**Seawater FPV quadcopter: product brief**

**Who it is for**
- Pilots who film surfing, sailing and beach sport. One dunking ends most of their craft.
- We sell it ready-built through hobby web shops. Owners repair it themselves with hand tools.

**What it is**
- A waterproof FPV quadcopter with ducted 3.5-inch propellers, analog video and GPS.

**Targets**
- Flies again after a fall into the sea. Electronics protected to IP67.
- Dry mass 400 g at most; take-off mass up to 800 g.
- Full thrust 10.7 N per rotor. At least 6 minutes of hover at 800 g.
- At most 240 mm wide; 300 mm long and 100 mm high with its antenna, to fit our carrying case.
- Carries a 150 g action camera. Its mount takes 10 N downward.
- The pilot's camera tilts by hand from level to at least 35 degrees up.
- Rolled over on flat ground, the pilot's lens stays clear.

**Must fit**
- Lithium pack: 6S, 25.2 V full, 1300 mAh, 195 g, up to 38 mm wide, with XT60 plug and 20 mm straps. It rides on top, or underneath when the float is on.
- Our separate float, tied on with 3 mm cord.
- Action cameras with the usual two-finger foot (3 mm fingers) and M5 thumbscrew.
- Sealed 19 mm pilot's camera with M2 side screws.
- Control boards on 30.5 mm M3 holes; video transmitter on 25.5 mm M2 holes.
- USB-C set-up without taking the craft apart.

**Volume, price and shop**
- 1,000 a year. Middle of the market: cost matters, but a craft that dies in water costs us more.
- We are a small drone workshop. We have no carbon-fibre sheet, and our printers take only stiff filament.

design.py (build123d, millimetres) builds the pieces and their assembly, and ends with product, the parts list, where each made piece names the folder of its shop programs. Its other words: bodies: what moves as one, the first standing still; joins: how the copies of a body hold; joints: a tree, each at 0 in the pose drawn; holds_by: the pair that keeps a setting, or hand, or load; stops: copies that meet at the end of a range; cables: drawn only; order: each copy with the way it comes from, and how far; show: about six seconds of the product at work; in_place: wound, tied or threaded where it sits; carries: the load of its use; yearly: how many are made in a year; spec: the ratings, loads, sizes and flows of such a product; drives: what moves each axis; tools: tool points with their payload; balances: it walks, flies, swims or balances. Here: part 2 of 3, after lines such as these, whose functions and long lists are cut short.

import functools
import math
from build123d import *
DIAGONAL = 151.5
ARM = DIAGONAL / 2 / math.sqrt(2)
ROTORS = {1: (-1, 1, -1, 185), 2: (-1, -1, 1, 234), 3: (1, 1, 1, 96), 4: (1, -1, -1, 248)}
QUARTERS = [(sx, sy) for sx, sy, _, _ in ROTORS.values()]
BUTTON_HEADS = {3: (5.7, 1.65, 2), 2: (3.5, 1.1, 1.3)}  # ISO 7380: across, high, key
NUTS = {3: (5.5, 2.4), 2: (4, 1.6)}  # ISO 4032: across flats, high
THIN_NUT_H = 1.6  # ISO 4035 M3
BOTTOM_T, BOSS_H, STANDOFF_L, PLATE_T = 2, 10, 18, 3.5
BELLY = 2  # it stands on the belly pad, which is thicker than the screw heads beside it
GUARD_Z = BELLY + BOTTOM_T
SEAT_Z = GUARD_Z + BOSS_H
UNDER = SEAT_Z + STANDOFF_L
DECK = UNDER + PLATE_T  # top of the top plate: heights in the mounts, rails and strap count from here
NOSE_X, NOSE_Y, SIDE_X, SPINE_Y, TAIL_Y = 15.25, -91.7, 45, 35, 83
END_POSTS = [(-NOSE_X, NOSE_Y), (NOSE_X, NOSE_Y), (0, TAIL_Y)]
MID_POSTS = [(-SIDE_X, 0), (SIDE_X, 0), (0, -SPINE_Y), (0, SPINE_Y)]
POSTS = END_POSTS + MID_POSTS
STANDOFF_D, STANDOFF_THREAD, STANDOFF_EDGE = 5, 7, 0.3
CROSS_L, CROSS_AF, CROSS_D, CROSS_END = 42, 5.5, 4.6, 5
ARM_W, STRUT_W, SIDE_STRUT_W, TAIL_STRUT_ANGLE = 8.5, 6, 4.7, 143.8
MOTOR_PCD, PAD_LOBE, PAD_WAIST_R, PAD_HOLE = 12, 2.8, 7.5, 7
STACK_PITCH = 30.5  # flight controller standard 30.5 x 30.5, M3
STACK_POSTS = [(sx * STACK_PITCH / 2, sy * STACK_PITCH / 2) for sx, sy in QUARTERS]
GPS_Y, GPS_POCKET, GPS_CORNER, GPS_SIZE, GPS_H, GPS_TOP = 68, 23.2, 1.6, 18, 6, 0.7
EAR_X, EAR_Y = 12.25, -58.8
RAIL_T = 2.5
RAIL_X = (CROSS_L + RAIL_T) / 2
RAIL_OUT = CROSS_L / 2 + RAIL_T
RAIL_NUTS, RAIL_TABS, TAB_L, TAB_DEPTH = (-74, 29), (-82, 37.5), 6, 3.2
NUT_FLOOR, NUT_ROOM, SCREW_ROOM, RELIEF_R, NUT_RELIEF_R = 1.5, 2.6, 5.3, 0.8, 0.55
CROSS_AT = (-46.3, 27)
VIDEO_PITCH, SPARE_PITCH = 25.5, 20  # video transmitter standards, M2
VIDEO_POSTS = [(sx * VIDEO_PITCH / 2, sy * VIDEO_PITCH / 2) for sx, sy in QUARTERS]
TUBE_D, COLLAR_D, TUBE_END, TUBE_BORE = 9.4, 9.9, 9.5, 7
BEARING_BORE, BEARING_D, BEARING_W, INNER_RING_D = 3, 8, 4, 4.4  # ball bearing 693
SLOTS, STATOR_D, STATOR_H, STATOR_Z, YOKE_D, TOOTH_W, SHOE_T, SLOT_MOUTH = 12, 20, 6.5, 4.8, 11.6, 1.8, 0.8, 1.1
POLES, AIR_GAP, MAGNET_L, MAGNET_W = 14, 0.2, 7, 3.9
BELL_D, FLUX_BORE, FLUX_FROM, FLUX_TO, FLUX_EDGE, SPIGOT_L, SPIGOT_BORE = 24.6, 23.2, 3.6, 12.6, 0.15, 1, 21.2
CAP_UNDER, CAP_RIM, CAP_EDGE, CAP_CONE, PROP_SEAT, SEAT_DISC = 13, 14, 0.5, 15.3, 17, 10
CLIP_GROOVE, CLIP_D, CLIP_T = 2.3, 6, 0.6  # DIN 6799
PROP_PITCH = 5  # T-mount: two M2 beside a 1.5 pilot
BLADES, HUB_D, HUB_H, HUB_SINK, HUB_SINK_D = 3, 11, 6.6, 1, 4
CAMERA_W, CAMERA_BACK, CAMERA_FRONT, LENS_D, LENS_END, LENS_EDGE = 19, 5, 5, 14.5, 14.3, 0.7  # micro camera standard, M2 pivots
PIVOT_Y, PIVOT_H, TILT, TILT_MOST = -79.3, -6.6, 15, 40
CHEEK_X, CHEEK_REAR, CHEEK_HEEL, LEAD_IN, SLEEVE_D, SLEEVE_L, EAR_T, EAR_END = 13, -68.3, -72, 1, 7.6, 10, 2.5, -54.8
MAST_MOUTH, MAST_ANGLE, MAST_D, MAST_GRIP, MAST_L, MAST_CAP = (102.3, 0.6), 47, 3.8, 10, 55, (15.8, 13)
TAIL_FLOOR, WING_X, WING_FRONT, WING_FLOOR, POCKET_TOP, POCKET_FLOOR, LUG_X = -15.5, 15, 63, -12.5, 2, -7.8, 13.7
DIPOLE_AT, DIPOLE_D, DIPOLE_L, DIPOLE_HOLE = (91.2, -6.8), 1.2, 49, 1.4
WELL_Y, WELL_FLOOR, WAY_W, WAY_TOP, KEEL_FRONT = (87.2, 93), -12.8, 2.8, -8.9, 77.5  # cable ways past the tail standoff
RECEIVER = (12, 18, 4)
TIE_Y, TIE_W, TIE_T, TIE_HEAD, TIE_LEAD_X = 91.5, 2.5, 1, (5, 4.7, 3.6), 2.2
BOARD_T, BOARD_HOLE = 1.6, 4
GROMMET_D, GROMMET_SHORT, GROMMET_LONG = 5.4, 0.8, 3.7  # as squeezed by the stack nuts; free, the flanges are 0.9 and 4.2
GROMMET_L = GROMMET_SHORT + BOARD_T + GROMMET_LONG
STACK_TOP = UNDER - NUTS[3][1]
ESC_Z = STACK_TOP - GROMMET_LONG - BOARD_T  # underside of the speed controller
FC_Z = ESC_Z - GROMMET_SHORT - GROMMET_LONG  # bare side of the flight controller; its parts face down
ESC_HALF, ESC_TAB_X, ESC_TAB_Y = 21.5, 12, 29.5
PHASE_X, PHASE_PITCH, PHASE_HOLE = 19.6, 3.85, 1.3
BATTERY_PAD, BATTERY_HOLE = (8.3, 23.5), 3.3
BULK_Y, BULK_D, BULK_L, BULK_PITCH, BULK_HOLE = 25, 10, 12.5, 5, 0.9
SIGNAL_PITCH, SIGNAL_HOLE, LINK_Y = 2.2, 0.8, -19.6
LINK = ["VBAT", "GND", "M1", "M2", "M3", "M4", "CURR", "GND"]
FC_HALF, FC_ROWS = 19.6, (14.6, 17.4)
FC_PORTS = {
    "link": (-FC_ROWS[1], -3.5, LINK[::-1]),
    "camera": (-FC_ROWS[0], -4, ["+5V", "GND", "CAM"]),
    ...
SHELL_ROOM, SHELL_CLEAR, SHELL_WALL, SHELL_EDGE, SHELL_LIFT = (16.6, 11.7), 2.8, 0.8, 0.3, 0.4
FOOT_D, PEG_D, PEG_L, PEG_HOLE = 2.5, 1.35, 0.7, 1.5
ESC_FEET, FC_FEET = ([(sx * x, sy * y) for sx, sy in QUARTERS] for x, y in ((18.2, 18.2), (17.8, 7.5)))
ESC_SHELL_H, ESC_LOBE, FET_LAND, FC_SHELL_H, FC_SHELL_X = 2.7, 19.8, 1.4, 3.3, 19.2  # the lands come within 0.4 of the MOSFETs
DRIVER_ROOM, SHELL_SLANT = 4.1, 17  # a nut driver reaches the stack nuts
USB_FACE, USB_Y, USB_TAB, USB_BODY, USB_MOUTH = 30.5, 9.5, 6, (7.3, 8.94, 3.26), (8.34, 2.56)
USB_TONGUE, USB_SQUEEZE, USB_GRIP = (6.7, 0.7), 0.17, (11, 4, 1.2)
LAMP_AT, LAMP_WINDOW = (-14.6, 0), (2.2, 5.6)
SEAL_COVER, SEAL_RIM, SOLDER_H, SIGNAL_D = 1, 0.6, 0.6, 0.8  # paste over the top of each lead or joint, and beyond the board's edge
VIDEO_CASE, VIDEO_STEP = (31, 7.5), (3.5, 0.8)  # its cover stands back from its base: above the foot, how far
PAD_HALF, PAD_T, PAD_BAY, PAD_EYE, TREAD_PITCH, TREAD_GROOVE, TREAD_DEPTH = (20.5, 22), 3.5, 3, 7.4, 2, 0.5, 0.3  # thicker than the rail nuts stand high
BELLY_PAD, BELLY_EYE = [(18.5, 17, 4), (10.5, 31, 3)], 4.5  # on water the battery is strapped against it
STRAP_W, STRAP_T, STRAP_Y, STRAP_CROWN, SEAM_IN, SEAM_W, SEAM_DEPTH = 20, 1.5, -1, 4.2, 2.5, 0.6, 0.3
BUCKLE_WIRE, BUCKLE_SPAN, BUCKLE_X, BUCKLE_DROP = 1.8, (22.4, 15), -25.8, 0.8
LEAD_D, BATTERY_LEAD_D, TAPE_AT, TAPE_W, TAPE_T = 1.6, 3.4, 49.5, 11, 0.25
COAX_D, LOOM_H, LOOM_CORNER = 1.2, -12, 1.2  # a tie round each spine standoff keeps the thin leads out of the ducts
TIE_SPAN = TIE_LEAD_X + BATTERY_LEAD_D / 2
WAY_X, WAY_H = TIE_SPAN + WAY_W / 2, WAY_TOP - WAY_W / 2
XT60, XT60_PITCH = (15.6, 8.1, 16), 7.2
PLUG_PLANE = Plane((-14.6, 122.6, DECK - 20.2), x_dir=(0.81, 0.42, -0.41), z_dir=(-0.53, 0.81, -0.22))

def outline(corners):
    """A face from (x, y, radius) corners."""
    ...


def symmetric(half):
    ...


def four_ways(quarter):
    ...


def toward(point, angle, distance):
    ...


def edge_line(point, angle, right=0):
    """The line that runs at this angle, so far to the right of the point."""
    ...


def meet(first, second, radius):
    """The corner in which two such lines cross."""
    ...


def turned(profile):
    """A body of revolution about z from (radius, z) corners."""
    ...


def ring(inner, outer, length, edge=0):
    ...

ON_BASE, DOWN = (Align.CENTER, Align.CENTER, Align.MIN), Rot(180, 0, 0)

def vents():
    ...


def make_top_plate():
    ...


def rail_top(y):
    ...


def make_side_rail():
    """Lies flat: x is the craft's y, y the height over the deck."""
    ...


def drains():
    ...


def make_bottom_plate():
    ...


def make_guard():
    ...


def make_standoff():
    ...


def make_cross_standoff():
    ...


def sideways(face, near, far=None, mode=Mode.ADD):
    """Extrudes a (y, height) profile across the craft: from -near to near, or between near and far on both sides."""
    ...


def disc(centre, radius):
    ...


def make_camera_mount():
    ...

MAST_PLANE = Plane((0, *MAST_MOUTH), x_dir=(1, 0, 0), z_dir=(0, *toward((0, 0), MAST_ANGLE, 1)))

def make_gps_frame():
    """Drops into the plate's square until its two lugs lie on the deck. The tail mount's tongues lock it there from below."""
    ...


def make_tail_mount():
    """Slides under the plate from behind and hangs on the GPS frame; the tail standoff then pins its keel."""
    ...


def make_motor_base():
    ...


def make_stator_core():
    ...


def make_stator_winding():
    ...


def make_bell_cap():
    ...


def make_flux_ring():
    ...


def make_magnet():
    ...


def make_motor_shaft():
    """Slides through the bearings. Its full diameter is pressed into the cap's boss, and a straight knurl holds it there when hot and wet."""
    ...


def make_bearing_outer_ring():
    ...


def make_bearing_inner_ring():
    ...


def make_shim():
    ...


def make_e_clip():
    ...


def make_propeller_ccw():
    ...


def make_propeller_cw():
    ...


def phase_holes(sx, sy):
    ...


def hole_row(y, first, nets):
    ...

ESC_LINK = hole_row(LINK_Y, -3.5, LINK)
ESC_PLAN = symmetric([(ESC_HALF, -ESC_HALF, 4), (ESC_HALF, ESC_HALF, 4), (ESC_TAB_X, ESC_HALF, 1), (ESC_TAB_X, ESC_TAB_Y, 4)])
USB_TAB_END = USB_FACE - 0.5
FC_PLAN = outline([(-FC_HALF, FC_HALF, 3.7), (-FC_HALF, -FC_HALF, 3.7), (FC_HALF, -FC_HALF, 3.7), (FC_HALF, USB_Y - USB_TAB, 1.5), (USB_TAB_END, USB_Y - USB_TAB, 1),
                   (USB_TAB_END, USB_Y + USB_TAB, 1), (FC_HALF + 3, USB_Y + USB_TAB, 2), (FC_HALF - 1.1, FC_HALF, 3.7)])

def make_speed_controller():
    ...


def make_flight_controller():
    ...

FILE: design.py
def shell_feet(places):
    with Locations(places):
        add(turned([(0, -PEG_L), (PEG_D / 2, -PEG_L), (PEG_D / 2, 0), (FOOT_D / 2, 0), (FOOT_D / 2, SHELL_LIFT), (0, SHELL_LIFT)]))


def esc_shell_plan():
    reach, half = SHELL_ROOM[0] + SHELL_WALL, SHELL_ROOM[1] - 0.7
    side = [(reach, half, 3.5), (ESC_LOBE, half + ESC_LOBE - reach, 2)]
    return four_ways([*side, (ESC_LOBE, ESC_LOBE, 1.5), *[(y, x, r) for x, y, r in reversed(side)]])


def esc_shell_room():
    reach, half = SHELL_ROOM
    return four_ways([(reach, half, 1.1), (half, half, STACK_PITCH / 2 - half), (half, reach, 1.1)])


def esc_shell_deep():
    """The part of the room between the two lands."""
    return four_ways([(*SHELL_ROOM[::-1], 1.1)])


def make_esc_shell():
    """Its feet stand on z = 0."""
    with BuildPart() as shell:
        extrude(Pos(0, 0, SHELL_LIFT) * esc_shell_plan(), ESC_SHELL_H - SHELL_LIFT)
        chamfer(shell.edges().group_by(Axis.Z)[-1], SHELL_EDGE)
        extrude(esc_shell_room(), FET_LAND, mode=Mode.SUBTRACT)
        extrude(esc_shell_deep(), ESC_SHELL_H - SHELL_WALL, mode=Mode.SUBTRACT)
        with Locations(STACK_POSTS):
            Hole(SHELL_CLEAR)
        shell_feet(ESC_FEET)
    return shell.part


def fc_shell_plan(reach=FC_SHELL_X, inset=0):
    end, side = edge_line((reach, 0), 90), edge_line((0, SHELL_ROOM[1] + SHELL_WALL), 180, -inset)
    slant = edge_line((STACK_PITCH / 2, STACK_PITCH / 2), 180 - SHELL_SLANT, -DRIVER_ROOM - inset)
    return four_ways([meet(end, slant, 1.6), meet(slant, side, 2.4 - inset)])


def fc_shell_room():
    return fc_shell_plan(SHELL_ROOM[0], SHELL_WALL)


USB_ON_BOARD = Plane((USB_FACE, USB_Y, -USB_BODY[2] / 2), x_dir=(0, 1, 0), z_dir=(1, 0, 0)).location


def make_fc_shell():
    with BuildPart() as shell:
        extrude(Pos(0, 0, SHELL_LIFT) * fc_shell_plan(), FC_SHELL_H - SHELL_LIFT)
        chamfer(shell.edges().group_by(Axis.Z)[-1], SHELL_EDGE)
        extrude(fc_shell_room(), FC_SHELL_H - SHELL_WALL, mode=Mode.SUBTRACT)
        with BuildSketch():  # the lamps shine through clear potting
            with Locations(LAMP_AT):
                SlotOverall(LAMP_WINDOW[1], LAMP_WINDOW[0], rotation=90)
        extrude(amount=FC_SHELL_H, mode=Mode.SUBTRACT)
        shell_feet(FC_FEET)
    return shell.part


def make_usb_socket():
    """Its mouth lies on z = 0."""
    with BuildPart() as socket:
        with BuildSketch():
            SlotOverall(*USB_BODY[1:])
        extrude(amount=-USB_BODY[0])
        with BuildSketch():
            SlotOverall(*USB_MOUTH)
            Rectangle(*USB_TONGUE, mode=Mode.SUBTRACT)
        extrude(amount=-6.2, mode=Mode.SUBTRACT)
    return socket.part


def make_esc_potting():
    """Poured into the upturned shell, which is its mould; the board is lowered into it onto the feet. The parts take a fifth of this room."""
    shell = make_esc_shell()
    with BuildPart() as potting:
        extrude(esc_shell_plan(), ESC_SHELL_H - SHELL_WALL)
        add(shell, mode=Mode.SUBTRACT)
        with Locations(STACK_POSTS):
            Hole(SHELL_CLEAR)
    return potting.part


def make_fc_potting():
    """Likewise, with tape over the lamps' window."""
    shell = make_fc_shell()
    with BuildPart() as potting:
        extrude(fc_shell_plan(), FC_SHELL_H - SHELL_WALL)
        extrude(fc_shell_room(), FC_SHELL_H)
        add(shell, mode=Mode.SUBTRACT)
    return potting.part


def bead(x, y, under, over):
    """Paste between two x and two y, so far under and over a board."""
    with BuildPart(mode=Mode.PRIVATE) as paste:
        with Locations((sum(x) / 2, sum(y) / 2, -under)):
            Box(x[1] - x[0], y[1] - y[0], under + BOARD_T + over, align=ON_BASE)
        fillet(paste.edges(), SEAL_COVER)
    return paste.part


def esc_seal(x, y, under, over):
    """Wraps the board's edge, and runs up against both shells."""
    paste = bead(x, y, under + SEAL_COVER, over + SEAL_COVER)
    with BuildPart() as seal:
        add(paste)
        extrude(ESC_PLAN, BOARD_T, mode=Mode.SUBTRACT)
        extrude(esc_shell_plan(), 10, both=True, mode=Mode.SUBTRACT)
    return seal.part


def make_motor_lead_seal():
    reach = 3 * PHASE_PITCH + SEAL_COVER
    return esc_seal((SHELL_ROOM[0] - SEAL_COVER, ESC_HALF + SEAL_RIM + 0.3), (-reach, reach), SOLDER_H, LEAD_D)


def make_link_seal():
    reach = len(LINK) * SIGNAL_PITCH / 2 + SEAL_COVER
    return esc_seal((-reach, reach), (-ESC_HALF - SEAL_RIM - 0.3, SEAL_COVER - SHELL_ROOM[0]), SIGNAL_D, SOLDER_H)


def make_battery_lead_seal():
    """It also beds the capacitor's foot."""
    reach, can = ESC_TAB_X + SEAL_COVER, Pos(0, BULK_Y) * DOWN * make_capacitor()
    paste = esc_seal((-reach, reach), (SHELL_ROOM[0] - SEAL_COVER, BULK_Y + BULK_D / 2 + SEAL_COVER), SOLDER_H, BATTERY_LEAD_D)
    with BuildPart() as seal:
        add(paste)
        add(can, mode=Mode.SUBTRACT)
    return seal.part


def make_port_seal():
    """Over one end's solder pads."""
    reach = 4.5 * SIGNAL_PITCH + SEAL_COVER
    paste = bead((-reach, reach), (SHELL_ROOM[1] - SEAL_COVER, FC_HALF), 0, SIGNAL_D + SEAL_COVER)
    with BuildPart() as seal:
        add(paste)
        split(bisect_by=Plane.XY.offset(BOARD_T))
        extrude(fc_shell_plan(), 10, mode=Mode.SUBTRACT)
    return seal.part


def make_socket_seal():
    """Round the USB socket's back, pins and legs."""
    reach, back = USB_TAB + SEAL_RIM + 0.3, USB_FACE - USB_BODY[0]
    body = bead((back - 0.6, USB_TAB_END - 0.3), (USB_Y - reach, USB_Y + reach), USB_BODY[2] + SEAL_RIM, SOLDER_H + SEAL_COVER)
    pins = bead((back - 2.6, back + 2), (USB_Y - USB_TAB + 0.5, USB_Y + USB_TAB - 0.5), SOLDER_H + SEAL_COVER, 0)
    with BuildPart() as seal:
        add([body, pins])
        extrude(FC_PLAN, BOARD_T, mode=Mode.SUBTRACT)
        with BuildSketch(Plane(USB_ON_BOARD)):
            SlotOverall(*USB_BODY[1:])
        extrude(amount=-USB_BODY[0], mode=Mode.SUBTRACT)
    return seal.part


def make_usb_plug():
    """Drawn free: the socket squeezes its wall by 15%. Two fingers pull it by its tab."""
    long, wide, thick = USB_GRIP
    with BuildPart() as plug:
        with BuildSketch():
            SlotOverall(10.4, wide)
        extrude(amount=1)
        Box(thick, wide, long, align=ON_BASE)
        with Locations((0, 0, long)):
            Cylinder(thick, wide, rotation=(90, 0, 0))
        with BuildSketch():
            SlotOverall(*(size + 2 * USB_SQUEEZE for size in USB_MOUTH))
            Rectangle(*USB_TONGUE, mode=Mode.SUBTRACT)
        extrude(amount=-3)
    return plug.part


def make_capacitor():
    with BuildPart() as can:
        add(turned([(0, 0), (BULK_D / 2, 0, 0.6), (BULK_D / 2, BULK_L, 0.6), (0, BULK_L)]))
        with GridLocations(BULK_PITCH, 0, 2, 1):
            Cylinder(0.3, BOARD_T + 0.8, align=(Align.CENTER, Align.CENTER, Align.MAX))
    return can.part


def make_grommet():
    neck = GROMMET_SHORT + BOARD_T
    with BuildPart() as grommet:
        add(turned([(1.5, 0), (GROMMET_D / 2, 0, 0.4), (GROMMET_D / 2, GROMMET_SHORT), (BOARD_HOLE / 2, GROMMET_SHORT), (BOARD_HOLE / 2, neck),
                    (GROMMET_D / 2, neck), (GROMMET_D / 2, GROMMET_L, 0.4), (1.5, GROMMET_L)]))
    return grommet.part


# ================================================================ sealed units
def make_camera():
    """Looks along z; its pivots lie on the x axis."""
    lens = LENS_D / 2
    with BuildPart() as camera:
        with BuildSketch(Plane.XY.offset(-CAMERA_BACK)):
            RectangleRounded(CAMERA_W, CAMERA_W, 1.5)
        extrude(amount=CAMERA_BACK + CAMERA_FRONT)
        add(turned([(0, 0), (8.2, 0), (8.2, CAMERA_FRONT + 1), (6.4, 7.5), (6.4, 9), (lens, 9), (lens, LENS_END - LENS_EDGE), (lens - LENS_EDGE, LENS_END), (5.2, LENS_END),
                    (4.9, LENS_END - 0.5), (4.2, LENS_END - 0.5), (4, LENS_END - 0.1), (3.4, LENS_END - 0.6), (1.8, LENS_END + 0.1, 4), (0, LENS_END + 0.1)]))
        sideways(disc((0, 0), 1), CAMERA_W / 2 - 3.5, CAMERA_W / 2, mode=Mode.SUBTRACT)
    return camera.part


def make_video_transmitter():
    size, high = VIDEO_CASE
    with BuildPart() as case:
        for side, top, edge in ((size, VIDEO_STEP[0], 0.4), (size - 2 * VIDEO_STEP[1], high, 0.8)):
            with BuildSketch():
                RectangleRounded(side, side, (side - VIDEO_PITCH) / 2)
            extrude(amount=top)
            chamfer(case.edges().group_by(Axis.Z)[-1], edge)
        with Locations((0, 0, high)):
            with GridLocations(3.6, 0, 6, 1):  # cooling grooves
                Box(1.8, size, 2, mode=Mode.SUBTRACT)
        with Locations(VIDEO_POSTS):
            Cylinder(1, 5, align=ON_BASE, mode=Mode.SUBTRACT)
    return case.part


def make_gps():
    with BuildPart() as gps:
        Box(GPS_SIZE, GPS_SIZE, GPS_H - 0.3, align=ON_BASE)
        extrude(outline([(-6.3, -6.3), (4.8, -6.3), (6.3, -4.8), (6.3, 6.3), (-4.8, 6.3), (-6.3, 4.8)]), GPS_H)  # the raised patch and its feed pin
        add(Pos(-1.3, 0, GPS_H) * turned([(0, 0), (2.2, 0), (1.9, 0.2), (1.2, 0.2), (0.8, 0.5), (0, 0.5)]))
    return gps.part


def make_receiver():
    with BuildPart() as receiver:
        Box(*RECEIVER, align=ON_BASE)
        chamfer(receiver.edges().filter_by(Axis.Z), 1)
    return receiver.part


def make_dipole():
    with BuildPart() as dipole:
        Cylinder(DIPOLE_D / 2, DIPOLE_L)
    return dipole.part


def make_video_antenna():
    cap, top = MAST_CAP[0] / 2, MAST_L + MAST_CAP[1]
    with BuildPart() as antenna:
        add(turned([(0, -MAST_GRIP), (MAST_D / 2, -MAST_GRIP), (MAST_D / 2, MAST_L - 4.5), (2.6, MAST_L - 4.5), (2.7, MAST_L), (cap, MAST_L, 1.8), (cap, top, 1.8), (0, top)]))
    return antenna.part


def make_battery_plug():
    """XT60, male; its pins point along z."""
    wide, thick, long = (v / 2 for v in XT60)
    shape = lambda less: outline([(wide - less, -thick + less, 0.4), (wide - less, thick - less, 0.4), (-wide + 3, thick - less), (-wide + less, 1.3), (-wide + less, -1.3), (-wide + 3, -thick + less)])
    with BuildPart() as plug:
        extrude(shape(0), 2 * long)
        extrude(Pos(0, 0, long) * shape(0.7), long, mode=Mode.SUBTRACT)
        with Locations((0.8, -thick, 3.4), (0.8, thick, 3.4)):  # finger grips
            Box(9, 1, 4.6, mode=Mode.SUBTRACT)
        with GridLocations(XT60_PITCH, 0, 2, 1):
            Cylinder(1.75, 2 * long - 1, align=ON_BASE)
    return plug.part


def make_shrink_sleeve():
    with BuildPart() as sleeve:
        add(turned([(1.75, 0), (2.7, 0), (2.7, -4.5), (2.1, -6), (2.1, -9), (1.75, -9)]))
    return sleeve.part


# ================================================================ pad, strap and tape
def pad_plan():
    x, y = PAD_HALF
    quarter = [(x - PAD_BAY, 7, 4), (x, 11, 2), (x, y, 2.5), (12.5, y, 2), (9, y - PAD_BAY, 4)]
    with BuildSketch(mode=Mode.PRIVATE) as plan:
        add(four_ways(quarter))
        add(vents(), mode=Mode.SUBTRACT)
        with Locations(STACK_POSTS):
            Circle(PAD_EYE / 2, mode=Mode.SUBTRACT)
    return plan.sketch


@functools.cache
def make_battery_pad():
    count = 2 * int(sum(PAD_HALF) / math.sqrt(2) / TREAD_PITCH) + 2
    plan = pad_plan()
    with BuildPart() as pad:
        extrude(plan, PAD_T)
        for turn in (-45, 45):  # anti-slip tread
            with BuildSketch(Plane.XY.offset(PAD_T).rotated((0, 0, turn))):
                with GridLocations(TREAD_PITCH, 0, count, 1):
                    Rectangle(TREAD_GROOVE, count * TREAD_PITCH)
            extrude(amount=-TREAD_DEPTH, mode=Mode.SUBTRACT)
    return pad.part


def make_belly_pad():
    with BuildPart() as pad:
        with BuildSketch():
            add(four_ways(BELLY_PAD))
            drains()
            with Locations(VIDEO_POSTS):
                Circle(BELLY_EYE / 2, mode=Mode.SUBTRACT)
        extrude(amount=BELLY)
    return pad.part


BUCKLE_TILT = math.degrees(math.atan(rail_top(1) - rail_top(0)))
BUCKLE_PLACE = Pos(BUCKLE_X, STRAP_Y, rail_top(STRAP_Y) - BUCKLE_DROP) * Rot(BUCKLE_TILT, 0, 0) * Pos(0, 0, -BUCKLE_SPAN[1] / 2)


def strap_arch(top):
    fold = 2 * BUCKLE_X + RAIL_OUT
    return [(-fold, top + 3.2, 6), (0, top + STRAP_CROWN + 3.6, 70), (fold, top + 3.2, 3.5)]


def strap_section(y):
    """Round the plate and over both rails; the free end is laid back over the top."""
    top, x, out, fold = rail_top(y), RAIL_OUT, RAIL_OUT + STRAP_T, 2 * BUCKLE_X + RAIL_OUT
    eye, floor = top - BUCKLE_DROP - BUCKLE_SPAN[1] + 2.3, -PLATE_T - STRAP_T
    corners = [(fold, eye, 2), (fold, eye - 5, 2), (fold + 1.4, eye - 6.5), (fold + 1.2, eye - 12, 1), (-out, eye - 13), (-out, floor, 1.6), (out, floor, 1.6), (out, 3), (-fold, 3, 1.4),
               *strap_arch(top), (fold, top - 3.1, 2), (-x, top - 3.1, 2), (-x, top + 0.1),
               (0, top + STRAP_CROWN, 60), (x, top + 0.1), (x, -PLATE_T), (-x, -PLATE_T), (-x, eye, 2)]
    return Plane.XZ.offset(-y) * outline(corners)


def strap_seam(y):
    """The furrow of a row of stitches along the strap's top."""
    arch = lambda lift: [(x, z + lift, r) for x, z, r in strap_arch(rail_top(y))]
    (left, _, _), _, (right, _, _) = arch(0)
    low = rail_top(y) - 2.8
    inner = [(right + SEAM_DEPTH, low), *[(x - math.copysign(SEAM_DEPTH, x) if x else 0, z, r) for x, z, r in reversed(arch(-SEAM_DEPTH))], (left - SEAM_DEPTH, low)]
    return Solid.extrude(Plane.XZ.offset(-y - SEAM_W / 2) * outline([(left + 1, low), (left + 1, low + 12), (right - 1, low + 12), (right - 1, low), *inner]), (0, -SEAM_W, 0))


@functools.cache
def make_buckle():
    with BuildPart() as buckle:
        with BuildSketch(Plane.YZ):
            RectangleRounded(BUCKLE_SPAN[0] + BUCKLE_WIRE, BUCKLE_SPAN[1] + BUCKLE_WIRE, 2)
            RectangleRounded(BUCKLE_SPAN[0] - BUCKLE_WIRE, BUCKLE_SPAN[1] - BUCKLE_WIRE, 0.8, mode=Mode.SUBTRACT)
        extrude(amount=BUCKLE_WIRE / 2, both=True)
        fillet(buckle.edges().group_by(Axis.X)[0] + buckle.edges().group_by(Axis.X)[-1], BUCKLE_WIRE / 2 - 0.15)
    return buckle.part


def make_strap():
    buckle, seams = BUCKLE_PLACE * make_buckle(), [strap_seam(STRAP_Y + s * (STRAP_W / 2 - SEAM_IN)) for s in (-1, 1)]
    with BuildPart() as strap:
        loft([strap_section(STRAP_Y + s * STRAP_W / 2) for s in (-1, 1)], ruled=True)
        add([buckle, *seams], mode=Mode.SUBTRACT)
    return strap.part


def make_tape():
    """One turn round a main arm and its three leads; the arm runs along y, its underside on z = 0."""
    shape = lambda t: symmetric([(1.5 * LEAD_D + 0.3 + t / 2, -LEAD_D - 0.2 - t, 0.5 + t), (ARM_W / 2 + t, -t / 2), (ARM_W / 2 + t, PLATE_T + t, t)])
    with BuildPart() as tape:
        extrude(Plane.XZ * shape(TAPE_T), TAPE_W / 2, both=True)
        extrude(Plane.XZ * shape(0), TAPE_W / 2, both=True, mode=Mode.SUBTRACT)
    return tape.part


def make_cable_tie():
    """Round the floor of the tail mount's well and both battery leads, its tail cut flush."""
    low = TAIL_FLOOR - BATTERY_LEAD_D
    loop = lambda t: Plane.XZ * outline([(-TIE_SPAN - t, low - t), (TIE_SPAN + t, low - t, BATTERY_LEAD_D / 2 + t), (TIE_SPAN + t, WELL_FLOOR + t, 0.3 + t), (-TIE_SPAN - t, WELL_FLOOR + t, 0.3 + t)])
    with BuildPart() as tie:
        with Locations((-TIE_SPAN - TIE_T / 2, 0, low - TIE_HEAD[2] / 2)):
            Box(*TIE_HEAD)
        fillet(tie.edges().filter_by(Axis.Z), 1)
        extrude(loop(TIE_T), TIE_W / 2, both=True)
        extrude(loop(0), TIE_W / 2, both=True, mode=Mode.SUBTRACT)
    return tie.part


def make_lead_tie(left, right):
    """Round a spine standoff and the leads that lie so thick against each side of it, its tail cut flush."""
    post, (wide, high, deep) = STANDOFF_D / 2, TIE_HEAD
    sides = ((1, left), (-1, right))
    loop = lambda t: outline([(side * (post + leads + t), side * way * (post + t), (LOOM_CORNER if leads else post) + t) for side, leads in sides for way in (-1, 1)])
    with BuildPart() as tie:
        with Locations((0, post + deep / 2, 0)):
            Box(wide, deep, high)
        fillet(tie.edges().filter_by(Axis.Y), 1)
        extrude(loop(TIE_T), TIE_W / 2, both=True)
        extrude(loop(0), TIE_W / 2, both=True, mode=Mode.SUBTRACT)
    return tie.part


# ================================================================ fasteners
@functools.cache
def make_screw(d, length):
    across, high, key = BUTTON_HEADS[d]
    with BuildPart() as screw:
        add(turned([(0, -length), (0.39 * d, -length), (d / 2, -length + 0.12 * d), (d / 2, 0), (across / 2, 0), (across / 2, 0.2 * high), (0.37 * across, 0.85 * high, 0.5 * d), (0.22 * across, high), (0, high)]))
        with BuildSketch(Plane.XY.offset(high)):
            RegularPolygon(key / 2, 6, major_radius=False)
        extrude(amount=-0.65 * high, mode=Mode.SUBTRACT)
    return screw.part


@functools.cache
def make_nut(d, high=None):
    flats, high = NUTS[d][0], high or NUTS[d][1]
    with BuildPart() as nut:
        with BuildSketch():
            RegularPolygon(flats / 2, 6, major_radius=False)
        extrude(amount=high)
        add(ring(d, 1.2 * flats, high, 0.1 * flats), mode=Mode.INTERSECT)
    return nut.part


# ================================================================ places
STATORS = [Pos(sx * ARM, sy * ARM, UNDER) * DOWN for sx, sy in QUARTERS]
BELLS = [Pos(sx * ARM, sy * ARM, UNDER) * Rot(0, 0, angle) * DOWN for sx, sy, _, angle in ROTORS.values()]
HUBS = [place * Pos(0, 0, PROP_SEAT + HUB_H) * DOWN for place in BELLS]
BEARING_SEATS = [Pos(0, 0, 0), Pos(0, 0, TUBE_END - BEARING_W)]
RAIL_SCREWS = [(s * RAIL_X, y) for s in (-1, 1) for y in RAIL_NUTS]
CAMERA_PLACE = Pos(0, PIVOT_Y, DECK + PIVOT_H) * Rot(90 - TILT, 0, 0)
ESC_PLACE, FC_PLACE = Pos(0, 0, ESC_Z), Pos(0, 0, FC_Z) * Rot(0, 180, 0)
ESC_FACES, BOTH_ENDS = (ESC_PLACE * Pos(0, 0, BOARD_T), ESC_PLACE * DOWN), (Rot(0, 0, 0), Rot(0, 0, 180))
USB_PLACE = FC_PLACE * USB_ON_BOARD
RECEIVER_Z = DECK + POCKET_FLOOR - RECEIVER[2]

if __name__ == "__main__":
    rail, standoff, esc_shell, grommet, tape, sleeve = make_side_rail(), make_standoff(), make_esc_shell(), make_grommet(), make_tape(), make_shrink_sleeve()
    esc_potting, lead_seal, port_seal = make_esc_potting(), make_motor_lead_seal(), make_port_seal()
    base, core, winding, cap, flux_ring, magnet = make_motor_base(), make_stator_core(), make_stator_winding(), make_bell_cap(), make_flux_ring(), make_magnet()
    shaft, outer_ring, inner_ring, shim, clip, propeller_cw = make_motor_shaft(), make_bearing_outer_ring(), make_bearing_inner_ring(), make_shim(), make_e_clip(), make_propeller_cw()
    assembly = Compound(children=[
        Pos(0, 0, UNDER) * make_top_plate(),  # Top plate-1
        *[Plane.YZ.offset(s * RAIL_X - RAIL_T / 2).location * Pos(0, DECK) * rail for s in (-1, 1)],  # Side rail
        Pos(-CROSS_L / 2, CROSS_AT[0], DECK + CROSS_AT[1]) * Rot(0, 90, 0) * make_cross_standoff(),  # Cross standoff-1

        Pos(0, 0, GUARD_Z) * make_guard(),  # Guard-1
        Pos(0, 0, BELLY) * make_bottom_plate(),  # Bottom plate-1
        *[Pos(x, y, SEAT_Z) * standoff for x, y in POSTS],  # Standoff
        Pos(0, 0, DECK) * make_camera_mount(),  # Camera mount-1
        Pos(0, 0, DECK) * make_tail_mount(),  # Tail mount-1
        Pos(0, GPS_Y, DECK) * make_gps_frame(),  # GPS frame-1
        Pos(0, 0, DECK) * make_battery_pad(),  # Battery pad-1
        Pos(0, 0, 0) * make_belly_pad(),  # Belly pad-1
        Pos(0, 0, DECK) * make_strap(),  # Strap-1
        Pos(0, 0, DECK) * BUCKLE_PLACE * make_buckle(),  # Strap buckle-1
        *[Rot(0, 0, -45 * sx * sy) * Pos(0, sy * TAPE_AT, UNDER) * tape for sx, sy in QUARTERS],  # Lead tape
        *[place * base for place in STATORS],  # Motor base
        *[place * Pos(0, 0, STATOR_Z) * core for place in STATORS],  # Stator core
        *[place * Pos(0, 0, STATOR_Z) * winding for place in STATORS],  # Stator winding
        *[place * seat * outer_ring for place in STATORS for seat in BEARING_SEATS],  # Bearing outer ring
        *[place * seat * inner_ring for place in BELLS for seat in BEARING_SEATS],  # Bearing inner ring
        *[place * cap for place in BELLS],  # Bell cap
        *[place * Pos(0, 0, FLUX_FROM) * flux_ring for place in BELLS],  # Flux ring
        *[place * Rot(0, 0, k * 360 / POLES) * Pos(0, 0, FLUX_TO - SPIGOT_L - MAGNET_L) * magnet for place in BELLS for k in range(POLES)],  # Magnet
        *[place * shaft for place in BELLS],  # Motor shaft
        *[place * Pos(0, 0, TUBE_END) * shim for place in BELLS],  # Shim
        *[place * Pos(0, 0, -CLIP_T) * clip for place in BELLS],  # E-clip
        *[place * propeller_cw for place, rotor in zip(HUBS, ROTORS.values()) if rotor[2] < 0],  # Propeller CW
        *[place * make_propeller_ccw() for place, rotor in zip(HUBS, ROTORS.values()) if rotor[2] > 0],  # Propeller CCW
        ESC_PLACE * make_speed_controller(),  # Speed controller-1
        *[place * esc_shell for place in ESC_FACES],  # Speed controller shell
        *[place * esc_potting for place in ESC_FACES],  # Speed controller potting
        ESC_PLACE * Pos(0, BULK_Y) * DOWN * make_capacitor(),  # Capacitor-1
        ESC_PLACE * make_battery_lead_seal(),  # Battery lead seal-1
        ESC_PLACE * make_link_seal(),  # Link seal-1
        *[ESC_PLACE * turn * lead_seal for turn in BOTH_ENDS],  # Motor lead seal
        FC_PLACE * make_flight_controller(),  # Flight controller-1
        FC_PLACE * Pos(0, 0, BOARD_T) * make_fc_shell(),  # Flight controller shell-1
        FC_PLACE * Pos(0, 0, BOARD_T) * make_fc_potting(),  # Flight controller potting-1
        *[FC_PLACE * turn * port_seal for turn in BOTH_ENDS],  # Port seal
        USB_PLACE * make_usb_socket(),  # USB socket-1
        FC_PLACE * make_socket_seal(),  # Socket seal-1
        USB_PLACE * make_usb_plug(),  # USB plug-1
        *[Pos(x, y, UNDER) * DOWN * make_nut(3) for x, y in STACK_POSTS],  # Post nut
        *[Pos(x, y, STACK_TOP - k * GROMMET_L) * grommet for k in (1, 2) for x, y in STACK_POSTS],  # Grommet
        CAMERA_PLACE * make_camera(),  # Camera-1
        Pos(0, 0, GUARD_Z) * make_video_transmitter(),  # Video transmitter-1
        Pos(0, 0, DECK) * MAST_PLANE.location * make_video_antenna(),  # Video antenna-1
        Pos(0, GPS_Y, DECK + GPS_TOP - GPS_H) * make_gps(),  # GPS-1
        Pos(0, GPS_Y - 2, RECEIVER_Z) * make_receiver(),  # Receiver-1
        Pos(0, DIPOLE_AT[0], DECK + DIPOLE_AT[1]) * Rot(0, 90, 0) * make_dipole(),  # Receiver antenna-1
        PLUG_PLANE.location * make_battery_plug(),  # Battery plug-1
        *[PLUG_PLANE.location * Pos(s * XT60_PITCH / 2, 0) * sleeve for s in (-1, 1)],  # Shrink sleeve
        Pos(0, TIE_Y, DECK) * make_cable_tie(),  # Cable tie-1
        Pos(0, -SPINE_Y, DECK + LOOM_H) * make_lead_tie(SIGNAL_D, 0),  # Front lead tie-1
        Pos(0, SPINE_Y, DECK + LOOM_H) * make_lead_tie(SIGNAL_D + COAX_D, SIGNAL_D),  # Rear lead tie-1
        *[Pos(x, y, DECK) * make_screw(3, 8) for x, y in POSTS],  # Deck screw
        *[Pos(x, y, UNDER) * DOWN * make_screw(3, 8) for x, y in RAIL_SCREWS],  # Rail screw
        *[Pos(x, y, DECK + NUT_FLOOR) * make_nut(3, THIN_NUT_H) for x, y in RAIL_SCREWS],  # Rail nut
        *[Pos(s * RAIL_OUT, CROSS_AT[0], DECK + CROSS_AT[1]) * Rot(0, s * 90, 0) * make_screw(3, 8) for s in (-1, 1)],  # Cross screw
        *[Pos(x, y, GUARD_Z) * DOWN * make_screw(3, 14) for x, y in END_POSTS],  # Guard screw
        *[Pos(x, y, BELLY) * DOWN * make_screw(3, 16) for x, y in MID_POSTS],  # Belly screw
        *[Pos(x, y, DECK) * make_screw(3, 20) for x, y in STACK_POSTS],  # Stack screw
        *[Pos(x, y, STACK_TOP - 2 * GROMMET_L) * DOWN * make_nut(3, THIN_NUT_H) for x, y in STACK_POSTS],  # Stack nut
        *[Pos(sx * ARM, sy * ARM, DECK) * Rot(0, 0, 90 * k) * Pos(MOTOR_PCD / 2, 0) * make_screw(2, 6) for sx, sy in QUARTERS for k in range(4)],  # Motor screw
        *[place * Pos(s * PROP_PITCH / 2, 0, HUB_SINK) * DOWN * make_screw(2, 8) for place in HUBS for s in (-1, 1)],  # Propeller screw
        *[CAMERA_PLACE * Pos(s * CHEEK_X, 0) * Rot(0, s * 90, 0) * make_screw(2, 6) for s in (-1, 1)],  # Camera screw
        *[Pos(s * EAR_X, EAR_Y, DECK + EAR_T) * make_screw(2, 8) for s in (-1, 1)],  # Mount screw
        *[Pos(s * EAR_X, EAR_Y, UNDER) * DOWN * make_nut(2) for s in (-1, 1)],  # Mount nut
        *[Pos(x, y, BELLY) * DOWN * make_screw(2, 6) for x, y in VIDEO_POSTS],  # Transmitter screw
    ])


# ================================================================ product
def copies(name, count, group=1):
    """The copies of a piece in one group: group 2 of 4 copies each is -5 to -8."""
    return [f"{name}-{(group - 1) * count + k + 1}" for k in range(count)]


def put(names, way, travel):
    return {"put": [names] if isinstance(names, str) else names, "from": list(way), "travel": travel}


def poured(*names):
    return {"put": list(names), "in_place": "poured"}


def thread(male, d, start, end):
    return {"male": male, "d": d, "pitch": {2: 0.4, 3: 0.5}[d], "from": list(start), "to": list(end)}


def made(folder, material, finish, **more):
    return {"folder": folder, "material": material, "finish": finish, **more}


def bought(name, material, finish, grams, **more):
    return {"bought": name, "material": material, "finish": finish, "grams": grams, **more}


# The screws are locked by a nylon patch, as liquid locker would craze the polycarbonate. Those in aluminium go in with PTFE barrier paste, which keeps seawater out of the thread.
# The seven of the guard are tightened to 0.15 N m over the patch's drag: 250 N, 14 MPa under a head and 11 MPa under a standoff.
def screw(d, length):
    if d == 3:
        return {"bought": f"ISO7380 M3x{length} with nylon patch", "material": "stainless steel 304", "finish": "blackened steel"}
    return bought(f"socket button head screw M2 x {length}, with nylon patch", "stainless steel 304", "blackened steel", 0.2, threads=[thread(True, 2, (0, 0, 0), (0, 0, -length))])


def nut(d, standard="ISO4032"):
    return {"bought": f"{standard} M{d}", "material": "stainless steel 304", "finish": "blackened steel"}


CARBON = "phenolic laminate"
FILAMENT = "PETG"
BLACK, ORANGE, SMOKE, ANODISED = "#1c1c1e plastic", "#f26522 plastic", "#626466 smoked translucent plastic", "black anodised"
STATOR = "wound stator for outrunner motor 2006.5, 12 slots, 2200 KV, 24 V 20.2 A, electrocoated"
BEARING = "stainless ball bearing 693 ZZ, 3 x 8 x 4, radial play MC4"
PASTE = "non-slumping neutral-cure silicone sealant"
TIE = "cable tie 2.5 x 100, nylon, 80 N"
STRAP = "hook-and-loop battery strap 20 x 250 with buckle"
PROPELLERS = {1: "Propeller CW-1", 2: "Propeller CCW-1", 3: "Propeller CCW-2", 4: "Propeller CW-2"}
SHELLS = [("Speed controller", 1), ("Speed controller", 2), ("Flight controller", 1)]
UP, BELOW = (0, 0, 1), (0, 0, -1)

pieces = {
    "Top plate": made("top_plate", CARBON, BLACK),
    "Side rail": made("side_rail", CARBON, BLACK),
    "Bottom plate": made("bottom_plate", CARBON, BLACK),
    "Guard": made("guard", "PC", SMOKE),
    "Standoff": made("standoff", "aluminium 6061-T6", ANODISED, threads=[thread(False, 3, (0, 0, 0), (0, 0, STANDOFF_THREAD)), thread(False, 3, (0, 0, STANDOFF_L), (0, 0, STANDOFF_L - STANDOFF_THREAD))]),
    "Cross standoff": made("cross_standoff", "aluminium 6061-T6", ANODISED, threads=[thread(False, 3, (0, 0, 0), (0, 0, STANDOFF_THREAD)), thread(False, 3, (0, 0, CROSS_L), (0, 0, CROSS_L - STANDOFF_THREAD))]),
    "Camera mount": made("camera_mount", FILAMENT, ORANGE),
    "Tail mount": made("tail_mount", FILAMENT, ORANGE),
    "GPS frame": made("gps_frame", FILAMENT, ORANGE),
    "Battery pad": made("battery_pad", "rubber CR", "#3a3a3c rubber"),
    "Belly pad": made("belly_pad", "rubber CR", "#3a3a3c rubber"),
    "Motor base": made("motor_base", "aluminium 6061-T6", ANODISED),
    "Bell cap": made("bell_cap", "aluminium 6061-T6", ANODISED),
    "Flux ring": made("flux_ring", "mild steel S235", "black paint"),
    "Motor shaft": made("motor_shaft", "titanium grade 2", "titanium"),
    "Propeller CW": made("propeller_cw", "PC", SMOKE),
    "Propeller CCW": made("propeller_ccw", "PC", SMOKE),
    "Speed controller": made("speed_controller", "FR4", "black plastic"),
    "Flight controller": made("flight_controller", "FR4", "black plastic"),
    "Speed controller shell": made("esc_shell", "aluminium 6061-T6", ANODISED),
    "Flight controller shell": made("fc_shell", "aluminium 6061-T6", ANODISED),
    "Stator core": bought(STATOR, "laminated silicon steel", "dark grey paint", 7),
    "Stator winding": bought(STATOR, "copper", "#6a3418 paint", 4.5),
    "Magnet": bought("neodymium arc magnet N52SH, 3.9 x 7 x 1.35, epoxy coated", "neodymium", "black paint", 0.28),
    "Bearing outer ring": bought(BEARING, "stainless steel 420", "stainless steel", 0.6),
    "Bearing inner ring": bought(BEARING, "stainless steel 420", "stainless steel", 0.2),
    "Shim": bought("shim ring 3 x 6 x 0.5, stainless steel, DIN 988", "stainless steel 316", "stainless steel", 0.08),
    "E-clip": {"bought": "DIN6799 2.3", "material": "stainless steel 304", "finish": "stainless steel"},
    "Capacitor": bought("low-ESR electrolytic capacitor 330 uF 35 V, 10 x 12.5", "aluminium", "black plastic", 1.6),
    "USB socket": bought("USB-C receptacle, sealed, 16 pins", "stainless steel", "stainless steel", 0.7),
    "USB plug": bought("silicone sealing plug for USB-C, with pull tab", "silicone", "black rubber", 0.2),
    "Speed controller potting": bought("two-part silicone potting resin, filled to conduct heat, 1.5 W/mK", "silicone", "grey rubber", 3.9),
    "Flight controller potting": bought("clear two-part silicone potting resin", "silicone", "clear", 1.8),
    "Battery lead seal": bought(PASTE, "silicone", "black rubber", 2), "Motor lead seal": bought(PASTE, "silicone", "black rubber", 0.5), "Link seal": bought(PASTE, "silicone", "black rubber", 0.4),
    "Port seal": bought(PASTE, "silicone", "black rubber", 0.3), "Socket seal": bought(PASTE, "silicone", "black rubber", 0.3),
    "Grommet": bought("silicone damping grommet M3 for a 4 mm hole, 1.6 mm board", "silicone", "black rubber", 0.1),
    "Camera": bought("sealed analog FPV camera, 19 mm, 5 V 0.6 W", "ABS", "black plastic", 7, threads=[thread(False, 2, (s * CAMERA_W / 2, 0, 0), (s * (CAMERA_W / 2 - 3.5), 0, 0)) for s in (-1, 1)]),
    "Video transmitter": bought("sealed 5.8 GHz video transmitter in aluminium case, 1 W output, 10 V", "aluminium", ANODISED, 15, threads=[thread(False, 2, (x, y, 0), (x, y, 5)) for x, y in VIDEO_POSTS]),
    "Video antenna": bought("waterproof 5.8 GHz mast antenna, circularly polarised", "PC", "black plastic", 6),
    "GPS": bought("sealed GPS module 18 x 18 with ceramic patch, 5 V", "ceramic", "#cfc8c0 plastic", 6),
    "Receiver": bought("sealed 2.4 GHz control receiver, 5 V", "epoxy", "black plastic", 1.5),
    "Receiver antenna": bought("2.4 GHz dipole antenna of flexible insulated wire", "copper", "black plastic", 0.4, flexible=True),
    "Battery plug": bought("XT60 plug, male, 60 A", "nylon and brass", "#d2a433 plastic", 3.5),
    "Shrink sleeve": bought("glue-lined heat-shrink sleeve 6 mm", "rubber", "black rubber", 0.1),
    "Strap": bought(STRAP, "fabric", "#161617 plastic", 5),
    "Strap buckle": bought(STRAP, "stainless steel", "chrome", 1.5),
    "Lead tape": bought("cloth tape 11 mm", "fabric", "#222224 rubber", 0.08),
    **{name: bought(TIE, "pa66", "black plastic", 0.1, flexible=True) for name in ("Cable tie", "Front lead tie", "Rear lead tie")},
    "Deck screw": screw(3, 8), "Rail screw": screw(3, 8), "Cross screw": screw(3, 8), "Guard screw": screw(3, 14), "Belly screw": screw(3, 16), "Stack screw": screw(3, 20),
    "Motor screw": screw(2, 6), "Propeller screw": screw(2, 8), "Camera screw": screw(2, 6), "Mount screw": screw(2, 8), "Transmitter screw": screw(2, 6),
    "Rail nut": nut(3, "ISO4035"), "Post nut": nut(3), "Stack nut": nut(3, "ISO4035"), "Mount nut": nut(2),
}


def rotor_body(n):
    return [f"Bell cap-{n}", f"Flux ring-{n}", f"Motor shaft-{n}", f"Shim-{n}", f"E-clip-{n}", PROPELLERS[n],
            *copies("Magnet", POLES, n), *copies("Bearing inner ring", 2, n), *copies("Propeller screw", 2, n)]


def motor_joins(n):
    return [[f"Stator core-{n}", f"Motor base-{n}", "glue"], [f"Flux ring-{n}", f"Bell cap-{n}", "glue"], [f"Motor shaft-{n}", f"Bell cap-{n}", "press"],
            [f"E-clip-{n}", f"Motor shaft-{n}", "snap"], [f"Lead tape-{n}", "Top plate-1", "glue"],
            *[[magnet, f"Flux ring-{n}", "glue"] for magnet in copies("Magnet", POLES, n)],
            *[[outer, f"Motor base-{n}", "press"] for outer in copies("Bearing outer ring", 2, n)]]


def motor_steps(n):
    upper, lower = zip(copies("Bearing outer ring", 2, n), copies("Bearing inner ring", 2, n))
    bell = [{"put": [f"Bell cap-{n}"]}, put(f"Flux ring-{n}", UP, 12), put(copies("Magnet", POLES, n), UP, 12), put(f"Motor shaft-{n}", UP, 20), put(f"Shim-{n}", UP, 18)]
    motor = [{"put": [f"Motor base-{n}"]}, put(list(upper), UP, 8), put(list(lower), BELOW, 8), put([f"Stator core-{n}", f"Stator winding-{n}"], BELOW, 12),
             put(f"@bell {n}", BELOW, 18), put(f"E-clip-{n}", (*toward((0, 0), ROTORS[n][3], -1), 0), 8)]
    return [{"group": f"bell {n}", "steps": bell}, {"group": f"motor {n}", "steps": motor}]


def cable(d, colour, *points, first="frame"):
    """Through (x, y, height over the deck) and, where given, the direction there."""
    spots = [Vector(p[0], p[1], DECK + p[2]) for p in points]
    ways = [Vector(p[3]) if len(p) > 3 else (spots[min(k + 1, len(spots) - 1)] - spot).normalized() + (spot - spots[max(k - 1, 0)]).normalized() if 0 < k < len(spots) - 1
            else spots[min(k + 1, len(spots) - 1)] - spots[max(k - 1, 0)] for k, (p, spot) in enumerate(zip(points, spots))]
    return {"d": d, "finish": f"{colour} plastic", "through": [[first if k == 0 else "frame", [round(v, 2) for v in spot], [round(v, 3) for v in way.normalized()]] for k, (spot, way) in enumerate(zip(spots, ways))]}


def motor_leads(sx, sy):
    leads, under, pad = [], -PLATE_T - LEAD_D / 2 - 0.1, ESC_Z + BOARD_T - DECK + LEAD_D / 2
    for k, (x, y) in enumerate(phase_holes(sx, sy)):
        aside = (1 - k) * LEAD_D
        on_arm = lambda r, h: (sx * (r + aside) / math.sqrt(2), sy * (r - aside) / math.sqrt(2), h)
        inward, reach = (-sx, -sy, 0), 28.5 - 1.2 * k
        leads.append(cable(LEAD_D, "black", (*on_arm(DIAGONAL / 2 - 7.2, -6.3), (-sx, -sy, 0.5)), (*on_arm(DIAGONAL / 2 - 16, under), inward), (*on_arm(TAPE_AT - TAPE_W / 2, under), inward),
                           (sx * reach, y + sy * (9.5 - 1.2 * k), -7, (-0.1 * sx, -sy, -0.3)), (x + 0.4 * sx, y, pad, (-sx, -0.25 * sy, 0))))
    return leads


def battery_lead(side, colour):
    x, y, r = side * BATTERY_PAD[0], BATTERY_PAD[1], BATTERY_LEAD_D / 2
    end, out = PLUG_PLANE.from_local_coords((side * XT60_PITCH / 2, 0, 0)) - Vector(0, 0, DECK), PLUG_PLANE.z_dir
    return cable(BATTERY_LEAD_D, colour, (x, y, ESC_Z + BOARD_T - DECK + r, (0, 1, 0)), (side * 7, 34, -7), (side * 4.5, 54, -14.4), (side * (STANDOFF_D / 2 + r), TAIL_Y - 2, TAIL_FLOOR - r, (0, 1, 0)),
                 (side * TIE_LEAD_X, TIE_Y, TAIL_FLOOR - r, (-0.1 * side, 1, 0)), (*(end - out * 9), tuple(out)), (*end, tuple(out)))


def port_wires(name, colours, *way, first="frame"):
    """One wire to each pad of a port, from the unit at the start of the way; they rise to the pads from below.
    They lie side by side along x, or along a point's second direction."""
    wires, holes = [], hole_row(*FC_PORTS[name])
    for k, ((x, y), colour) in enumerate(zip(holes, colours)):
        aside, out = -(k - (len(holes) - 1) / 2) * 0.9, math.copysign(1, y)
        own = [(*(Vector(p[:3]) + Vector(p[4] if len(p) > 4 else (1, 0, 0)) * aside), *p[3:4]) for p in way]
        wires.append(cable(SIGNAL_D, colour, *own, (-x, y + 3.5 * out, FC_Z - DECK - BOARD_T - 3.5, (0, -out, 0)), (-x, y, FC_Z - DECK - BOARD_T, UP), first=first))
    return wires


def tied(side, end, over=0):
    """The way in from the nose or the tail and down through a lead tie, flat against one side of its standoff or over a lead that lies there."""
    x = side * ((STANDOFF_D + SIGNAL_D) / 2 + over)
    return [(x, end * (SPINE_Y + 6), LOOM_H + 6, (0, -end, 0), (0, 0, -side)), *[(x, end * SPINE_Y, LOOM_H + s * TIE_W / 2, BELOW, (0, side * end, 0)) for s in (1, -1)]]


def link_wire(k, colour):
    """Its loop lets the flight controller float on its grommets."""
    x, y = ESC_LINK[k]
    top, low = ESC_Z - DECK, FC_Z - DECK - BOARD_T
    return cable(SIGNAL_D, colour, (x, y, top, (0, -0.6, -1)), (x, y - 5, top - 2, (0, -1, -0.1)), (x, y - 7.6, top - 4.7, BELOW), (x, y - 2.5, low - 2.2, (0, 1, 0)), (x, -FC_ROWS[1], low, (0, 0.6, 1)))


CAMERA_TAIL = (CAMERA_PLACE * Pos(0, -3, -CAMERA_BACK)).position - Vector(0, 0, DECK)
MAST_FOOT = MAST_PLANE.from_local_coords((0, 0, -MAST_GRIP))
VIDEO_H, COAX_X = GUARD_Z - DECK + 2.5, (STANDOFF_D + COAX_D) / 2
RIGHT, LEFT, AFT = (-1, 0, 0), (1, 0, 0), (0, 1, 0)
SERIAL = ("red", "black", "yellow", "white")

# Rails: battery 6S, 22.2 V (25.2 V full), 81 A at full throttle, by the XT60 and two 14 AWG leads to the speed controller and its capacitor.
#   On the speed controller: 10 V 0.1 A for the gate drivers, and 3.3 V 0.05 A for its four controllers.
#   On the flight controller, from the battery by a 3 A fuse and the link: 5 V 1.5 A, a switched 10 V 1 A, and 3.3 V 0.3 A.
# Motors 1 to 4: bridges 1 to 4 of the speed controller, 20.2 A each at most, three 20 AWG leads each; throttles M1 to M4 come by the link.
#   They have no brake or encoder: each controller reads its motor's back-EMF. The battery current comes back on the link.
# Camera: 5 V and video in. Transmitter: 10 V, video out and its control wire; coaxial lead to the mast.
# GPS: 5 V and serial port 1. Receiver: 5 V and serial port 2; coaxial lead to the dipole.
# Plugs would corrode in seawater, so every lead is soldered, and its joint buried under 1 of silicone. Only the XT60's contacts get wet; they are rinsed and dried after use.
#   The XT60 and its leads bear 81 A in bursts, as the motors do: ten seconds warm a lead by 30 K, the lasting 38 A by about 25 K. Hovering takes 7 A.
# Heat: the 1.8 milliohm MOSFETs lose 9 W hot at full throttle and the shunts 1.6 W; at the lasting current the whole board loses about 4 W.
#   The filled potting takes it to both shells (9 K from a MOSFET), and each has 1.8 of air or more in the rotors' draught: about 0.19 W/K and 22 J/K,
#   so the board runs 20 K over the air, and gains 23 K in the minute of full throttle that empties the pack.
# Stop: the radio's arming switch, through the receiver, stops all four bridges; pulling the XT60 cuts everything.
cables = [
    *[lead for quarter in QUARTERS for lead in motor_leads(*quarter)],
    battery_lead(1, "red"), battery_lead(-1, "black"),
    *[link_wire(k, colour) for k, colour in enumerate(("red", "black", "orange", "green", "blue", "yellow", "white", "black"))],
    *port_wires("camera", SERIAL, (*CAMERA_TAIL, (0, 1, -0.27)), (0, -62, -14), *tied(1, -1), (6, -28, -19.4), first="camera"),
    # The transmitter's wires and its coaxial lead each lie in a loop in the guard's well, so that the bottom plate moves clear of the pads with them on
    *port_wires("video", SERIAL, (-6, -VIDEO_CASE[0] / 2, VIDEO_H, (0, -1, 0)), (0, -22, VIDEO_H - 0.5, LEFT, AFT), (9, -22, VIDEO_H - 0.5, LEFT, AFT), (12.5, -22, VIDEO_H + 3, UP, AFT),
                (9, -23, VIDEO_H + 6.5, RIGHT, AFT), (1, -24.5, VIDEO_H + 7, RIGHT, AFT)),
    *port_wires("gps", SERIAL, (0, GPS_Y - GPS_SIZE / 2, GPS_TOP - GPS_H + 0.7, (0, -1, 0)), (0, 54, GPS_TOP - GPS_H + 0.7, (0, -1, 0)), *tied(1, 1, COAX_D), (8.5, 25.5, -19.2)),
    *port_wires("receiver", SERIAL, (0, GPS_Y - 2 - RECEIVER[1] / 2, POCKET_FLOOR - 1.4, (0, -1, 0)), *tied(-1, 1), (-8.5, 25.5, -19.2)),
    cable(COAX_D, "black", (*MAST_FOOT, tuple(-MAST_PLANE.z_dir)), (1, 92, -9.8), (WAY_X, 87, WAY_H, (0, -1, 0)), (WAY_X, KEEL_FRONT + 1, WAY_H, (0, -1, 0)), (7.2, 72, -10.3), (7, 57, -9.5), (COAX_X, 47, -7.8), (COAX_X, 39.5, -6.5, (0, -1, 0)),
          *[(COAX_X, SPINE_Y, LOOM_H + s * TIE_W / 2, BELOW) for s in (1, -1)], (5.3, 29, -21), (1, 27.5, VIDEO_H, RIGHT), (-7.5, 28, VIDEO_H, RIGHT), (-11.7, 23.8, VIDEO_H, (0, -1, 0)),
          (-7.5, 19.6, VIDEO_H, LEFT), (3.3, 19.7, VIDEO_H + 1, LEFT), (7.5, VIDEO_CASE[0] / 2, VIDEO_H + 1, (0, -1, 0))),
    cable(0.9, "grey", (0, DIPOLE_AT[0] - DIPOLE_D / 2, DIPOLE_AT[1], (-0.8, -0.4, -0.5)), (-WAY_X, 86.5, WAY_H, (0, -1, 0)), (-WAY_X, KEEL_FRONT, WAY_H, (0, -1, 0)), (-WAY_X + 0.3, GPS_Y - 2 + RECEIVER[1] / 2, WAY_H, (0, -1, 0))),
]

product = {
    "name": "Seawater-proof ducted FPV quadcopter, 3.5 inch",
    "yearly": 1000,
    "pieces": pieces,
    "bodies": {"frame": ["Top plate-1"], **{f"rotor {n}": rotor_body(n) for n in ROTORS}, "camera": ["Camera-1", *copies("Camera screw", 2)]},
    "joins": [
        *[join for n in ROTORS for join in motor_joins(n)],
        ["Battery pad-1", "Top plate-1", "glue"], ["Belly pad-1", "Bottom plate-1", "glue"], ["Cable tie-1", "Tail mount-1", "tie"],
        ["Front lead tie-1", "Standoff-6", "tie"], ["Rear lead tie-1", "Standoff-7", "tie"],
        ["Strap-1", "Top plate-1", "tie"],  # it passes through its buckle and is closed by hook and loop
        # GPS and receiver sit on waterproof acrylic foam tape; the mast is set in its slit socket, and the dipole in its holes, with a drop of the seals' silicone
        ["GPS-1", "GPS frame-1", "glue"], ["Receiver-1", "GPS frame-1", "glue"], ["Video antenna-1", "Tail mount-1", "glue"], ["Receiver antenna-1", "Tail mount-1", "glue"],
        # the potting bonds each shell to its board; a seal is peeled off and laid anew where a lead is changed
        *[[f"{board} potting-{k}", other, "glue"] for board, k in SHELLS for other in (f"{board}-1", f"{board} shell-{k}")],
        *[[seal, "Speed controller-1", "glue"] for seal in ("Battery lead seal-1", "Link seal-1", *copies("Motor lead seal", 2))],
        *[[seal, "Flight controller-1", "glue"] for seal in ("Socket seal-1", *copies("Port seal", 2))],
        ["Capacitor-1", "Speed controller-1", "solder"], ["USB socket-1", "Flight controller-1", "solder"], ["USB plug-1", "USB socket-1", "press"],
        *[[sleeve, "Battery plug-1", "glue"] for sleeve in copies("Shrink sleeve", 2)],
    ],
    "joints": [
        *[{"name": f"rotor {n}", "type": "hinge", "on": "frame", "moves": f"rotor {n}", "at": [sx * ARM, sy * ARM, UNDER - TUBE_END / 2], "axis": [0, 0, spin]} for n, (sx, sy, spin, _) in ROTORS.items()],
        {"name": "camera tilt", "type": "hinge", "on": "frame", "moves": "camera", "at": [0, PIVOT_Y, DECK + PIVOT_H], "axis": [-1, 0, 0], "range": [-TILT, TILT_MOST - TILT], "holds_by": ["Camera-1", "Camera mount-1"]},
    ],
    "stops": [{"joint": "camera tilt", "at": at, "between": ["Camera-1", "Camera mount-1"]} for at in (-TILT, TILT_MOST - TILT)],
    # 2200 rpm/V gives 4.34 mN m an ampere: 20.2 A at most and 9.4 A lasting, less 1.5 A idle; 40,000 rpm
    "drives": [{"joint": f"rotor {n}", "by": [f"Stator core-{n}", f"Flux ring-{n}"], "rated": 0.034, "peak": 0.08, "speed": 240000} for n in ROTORS],
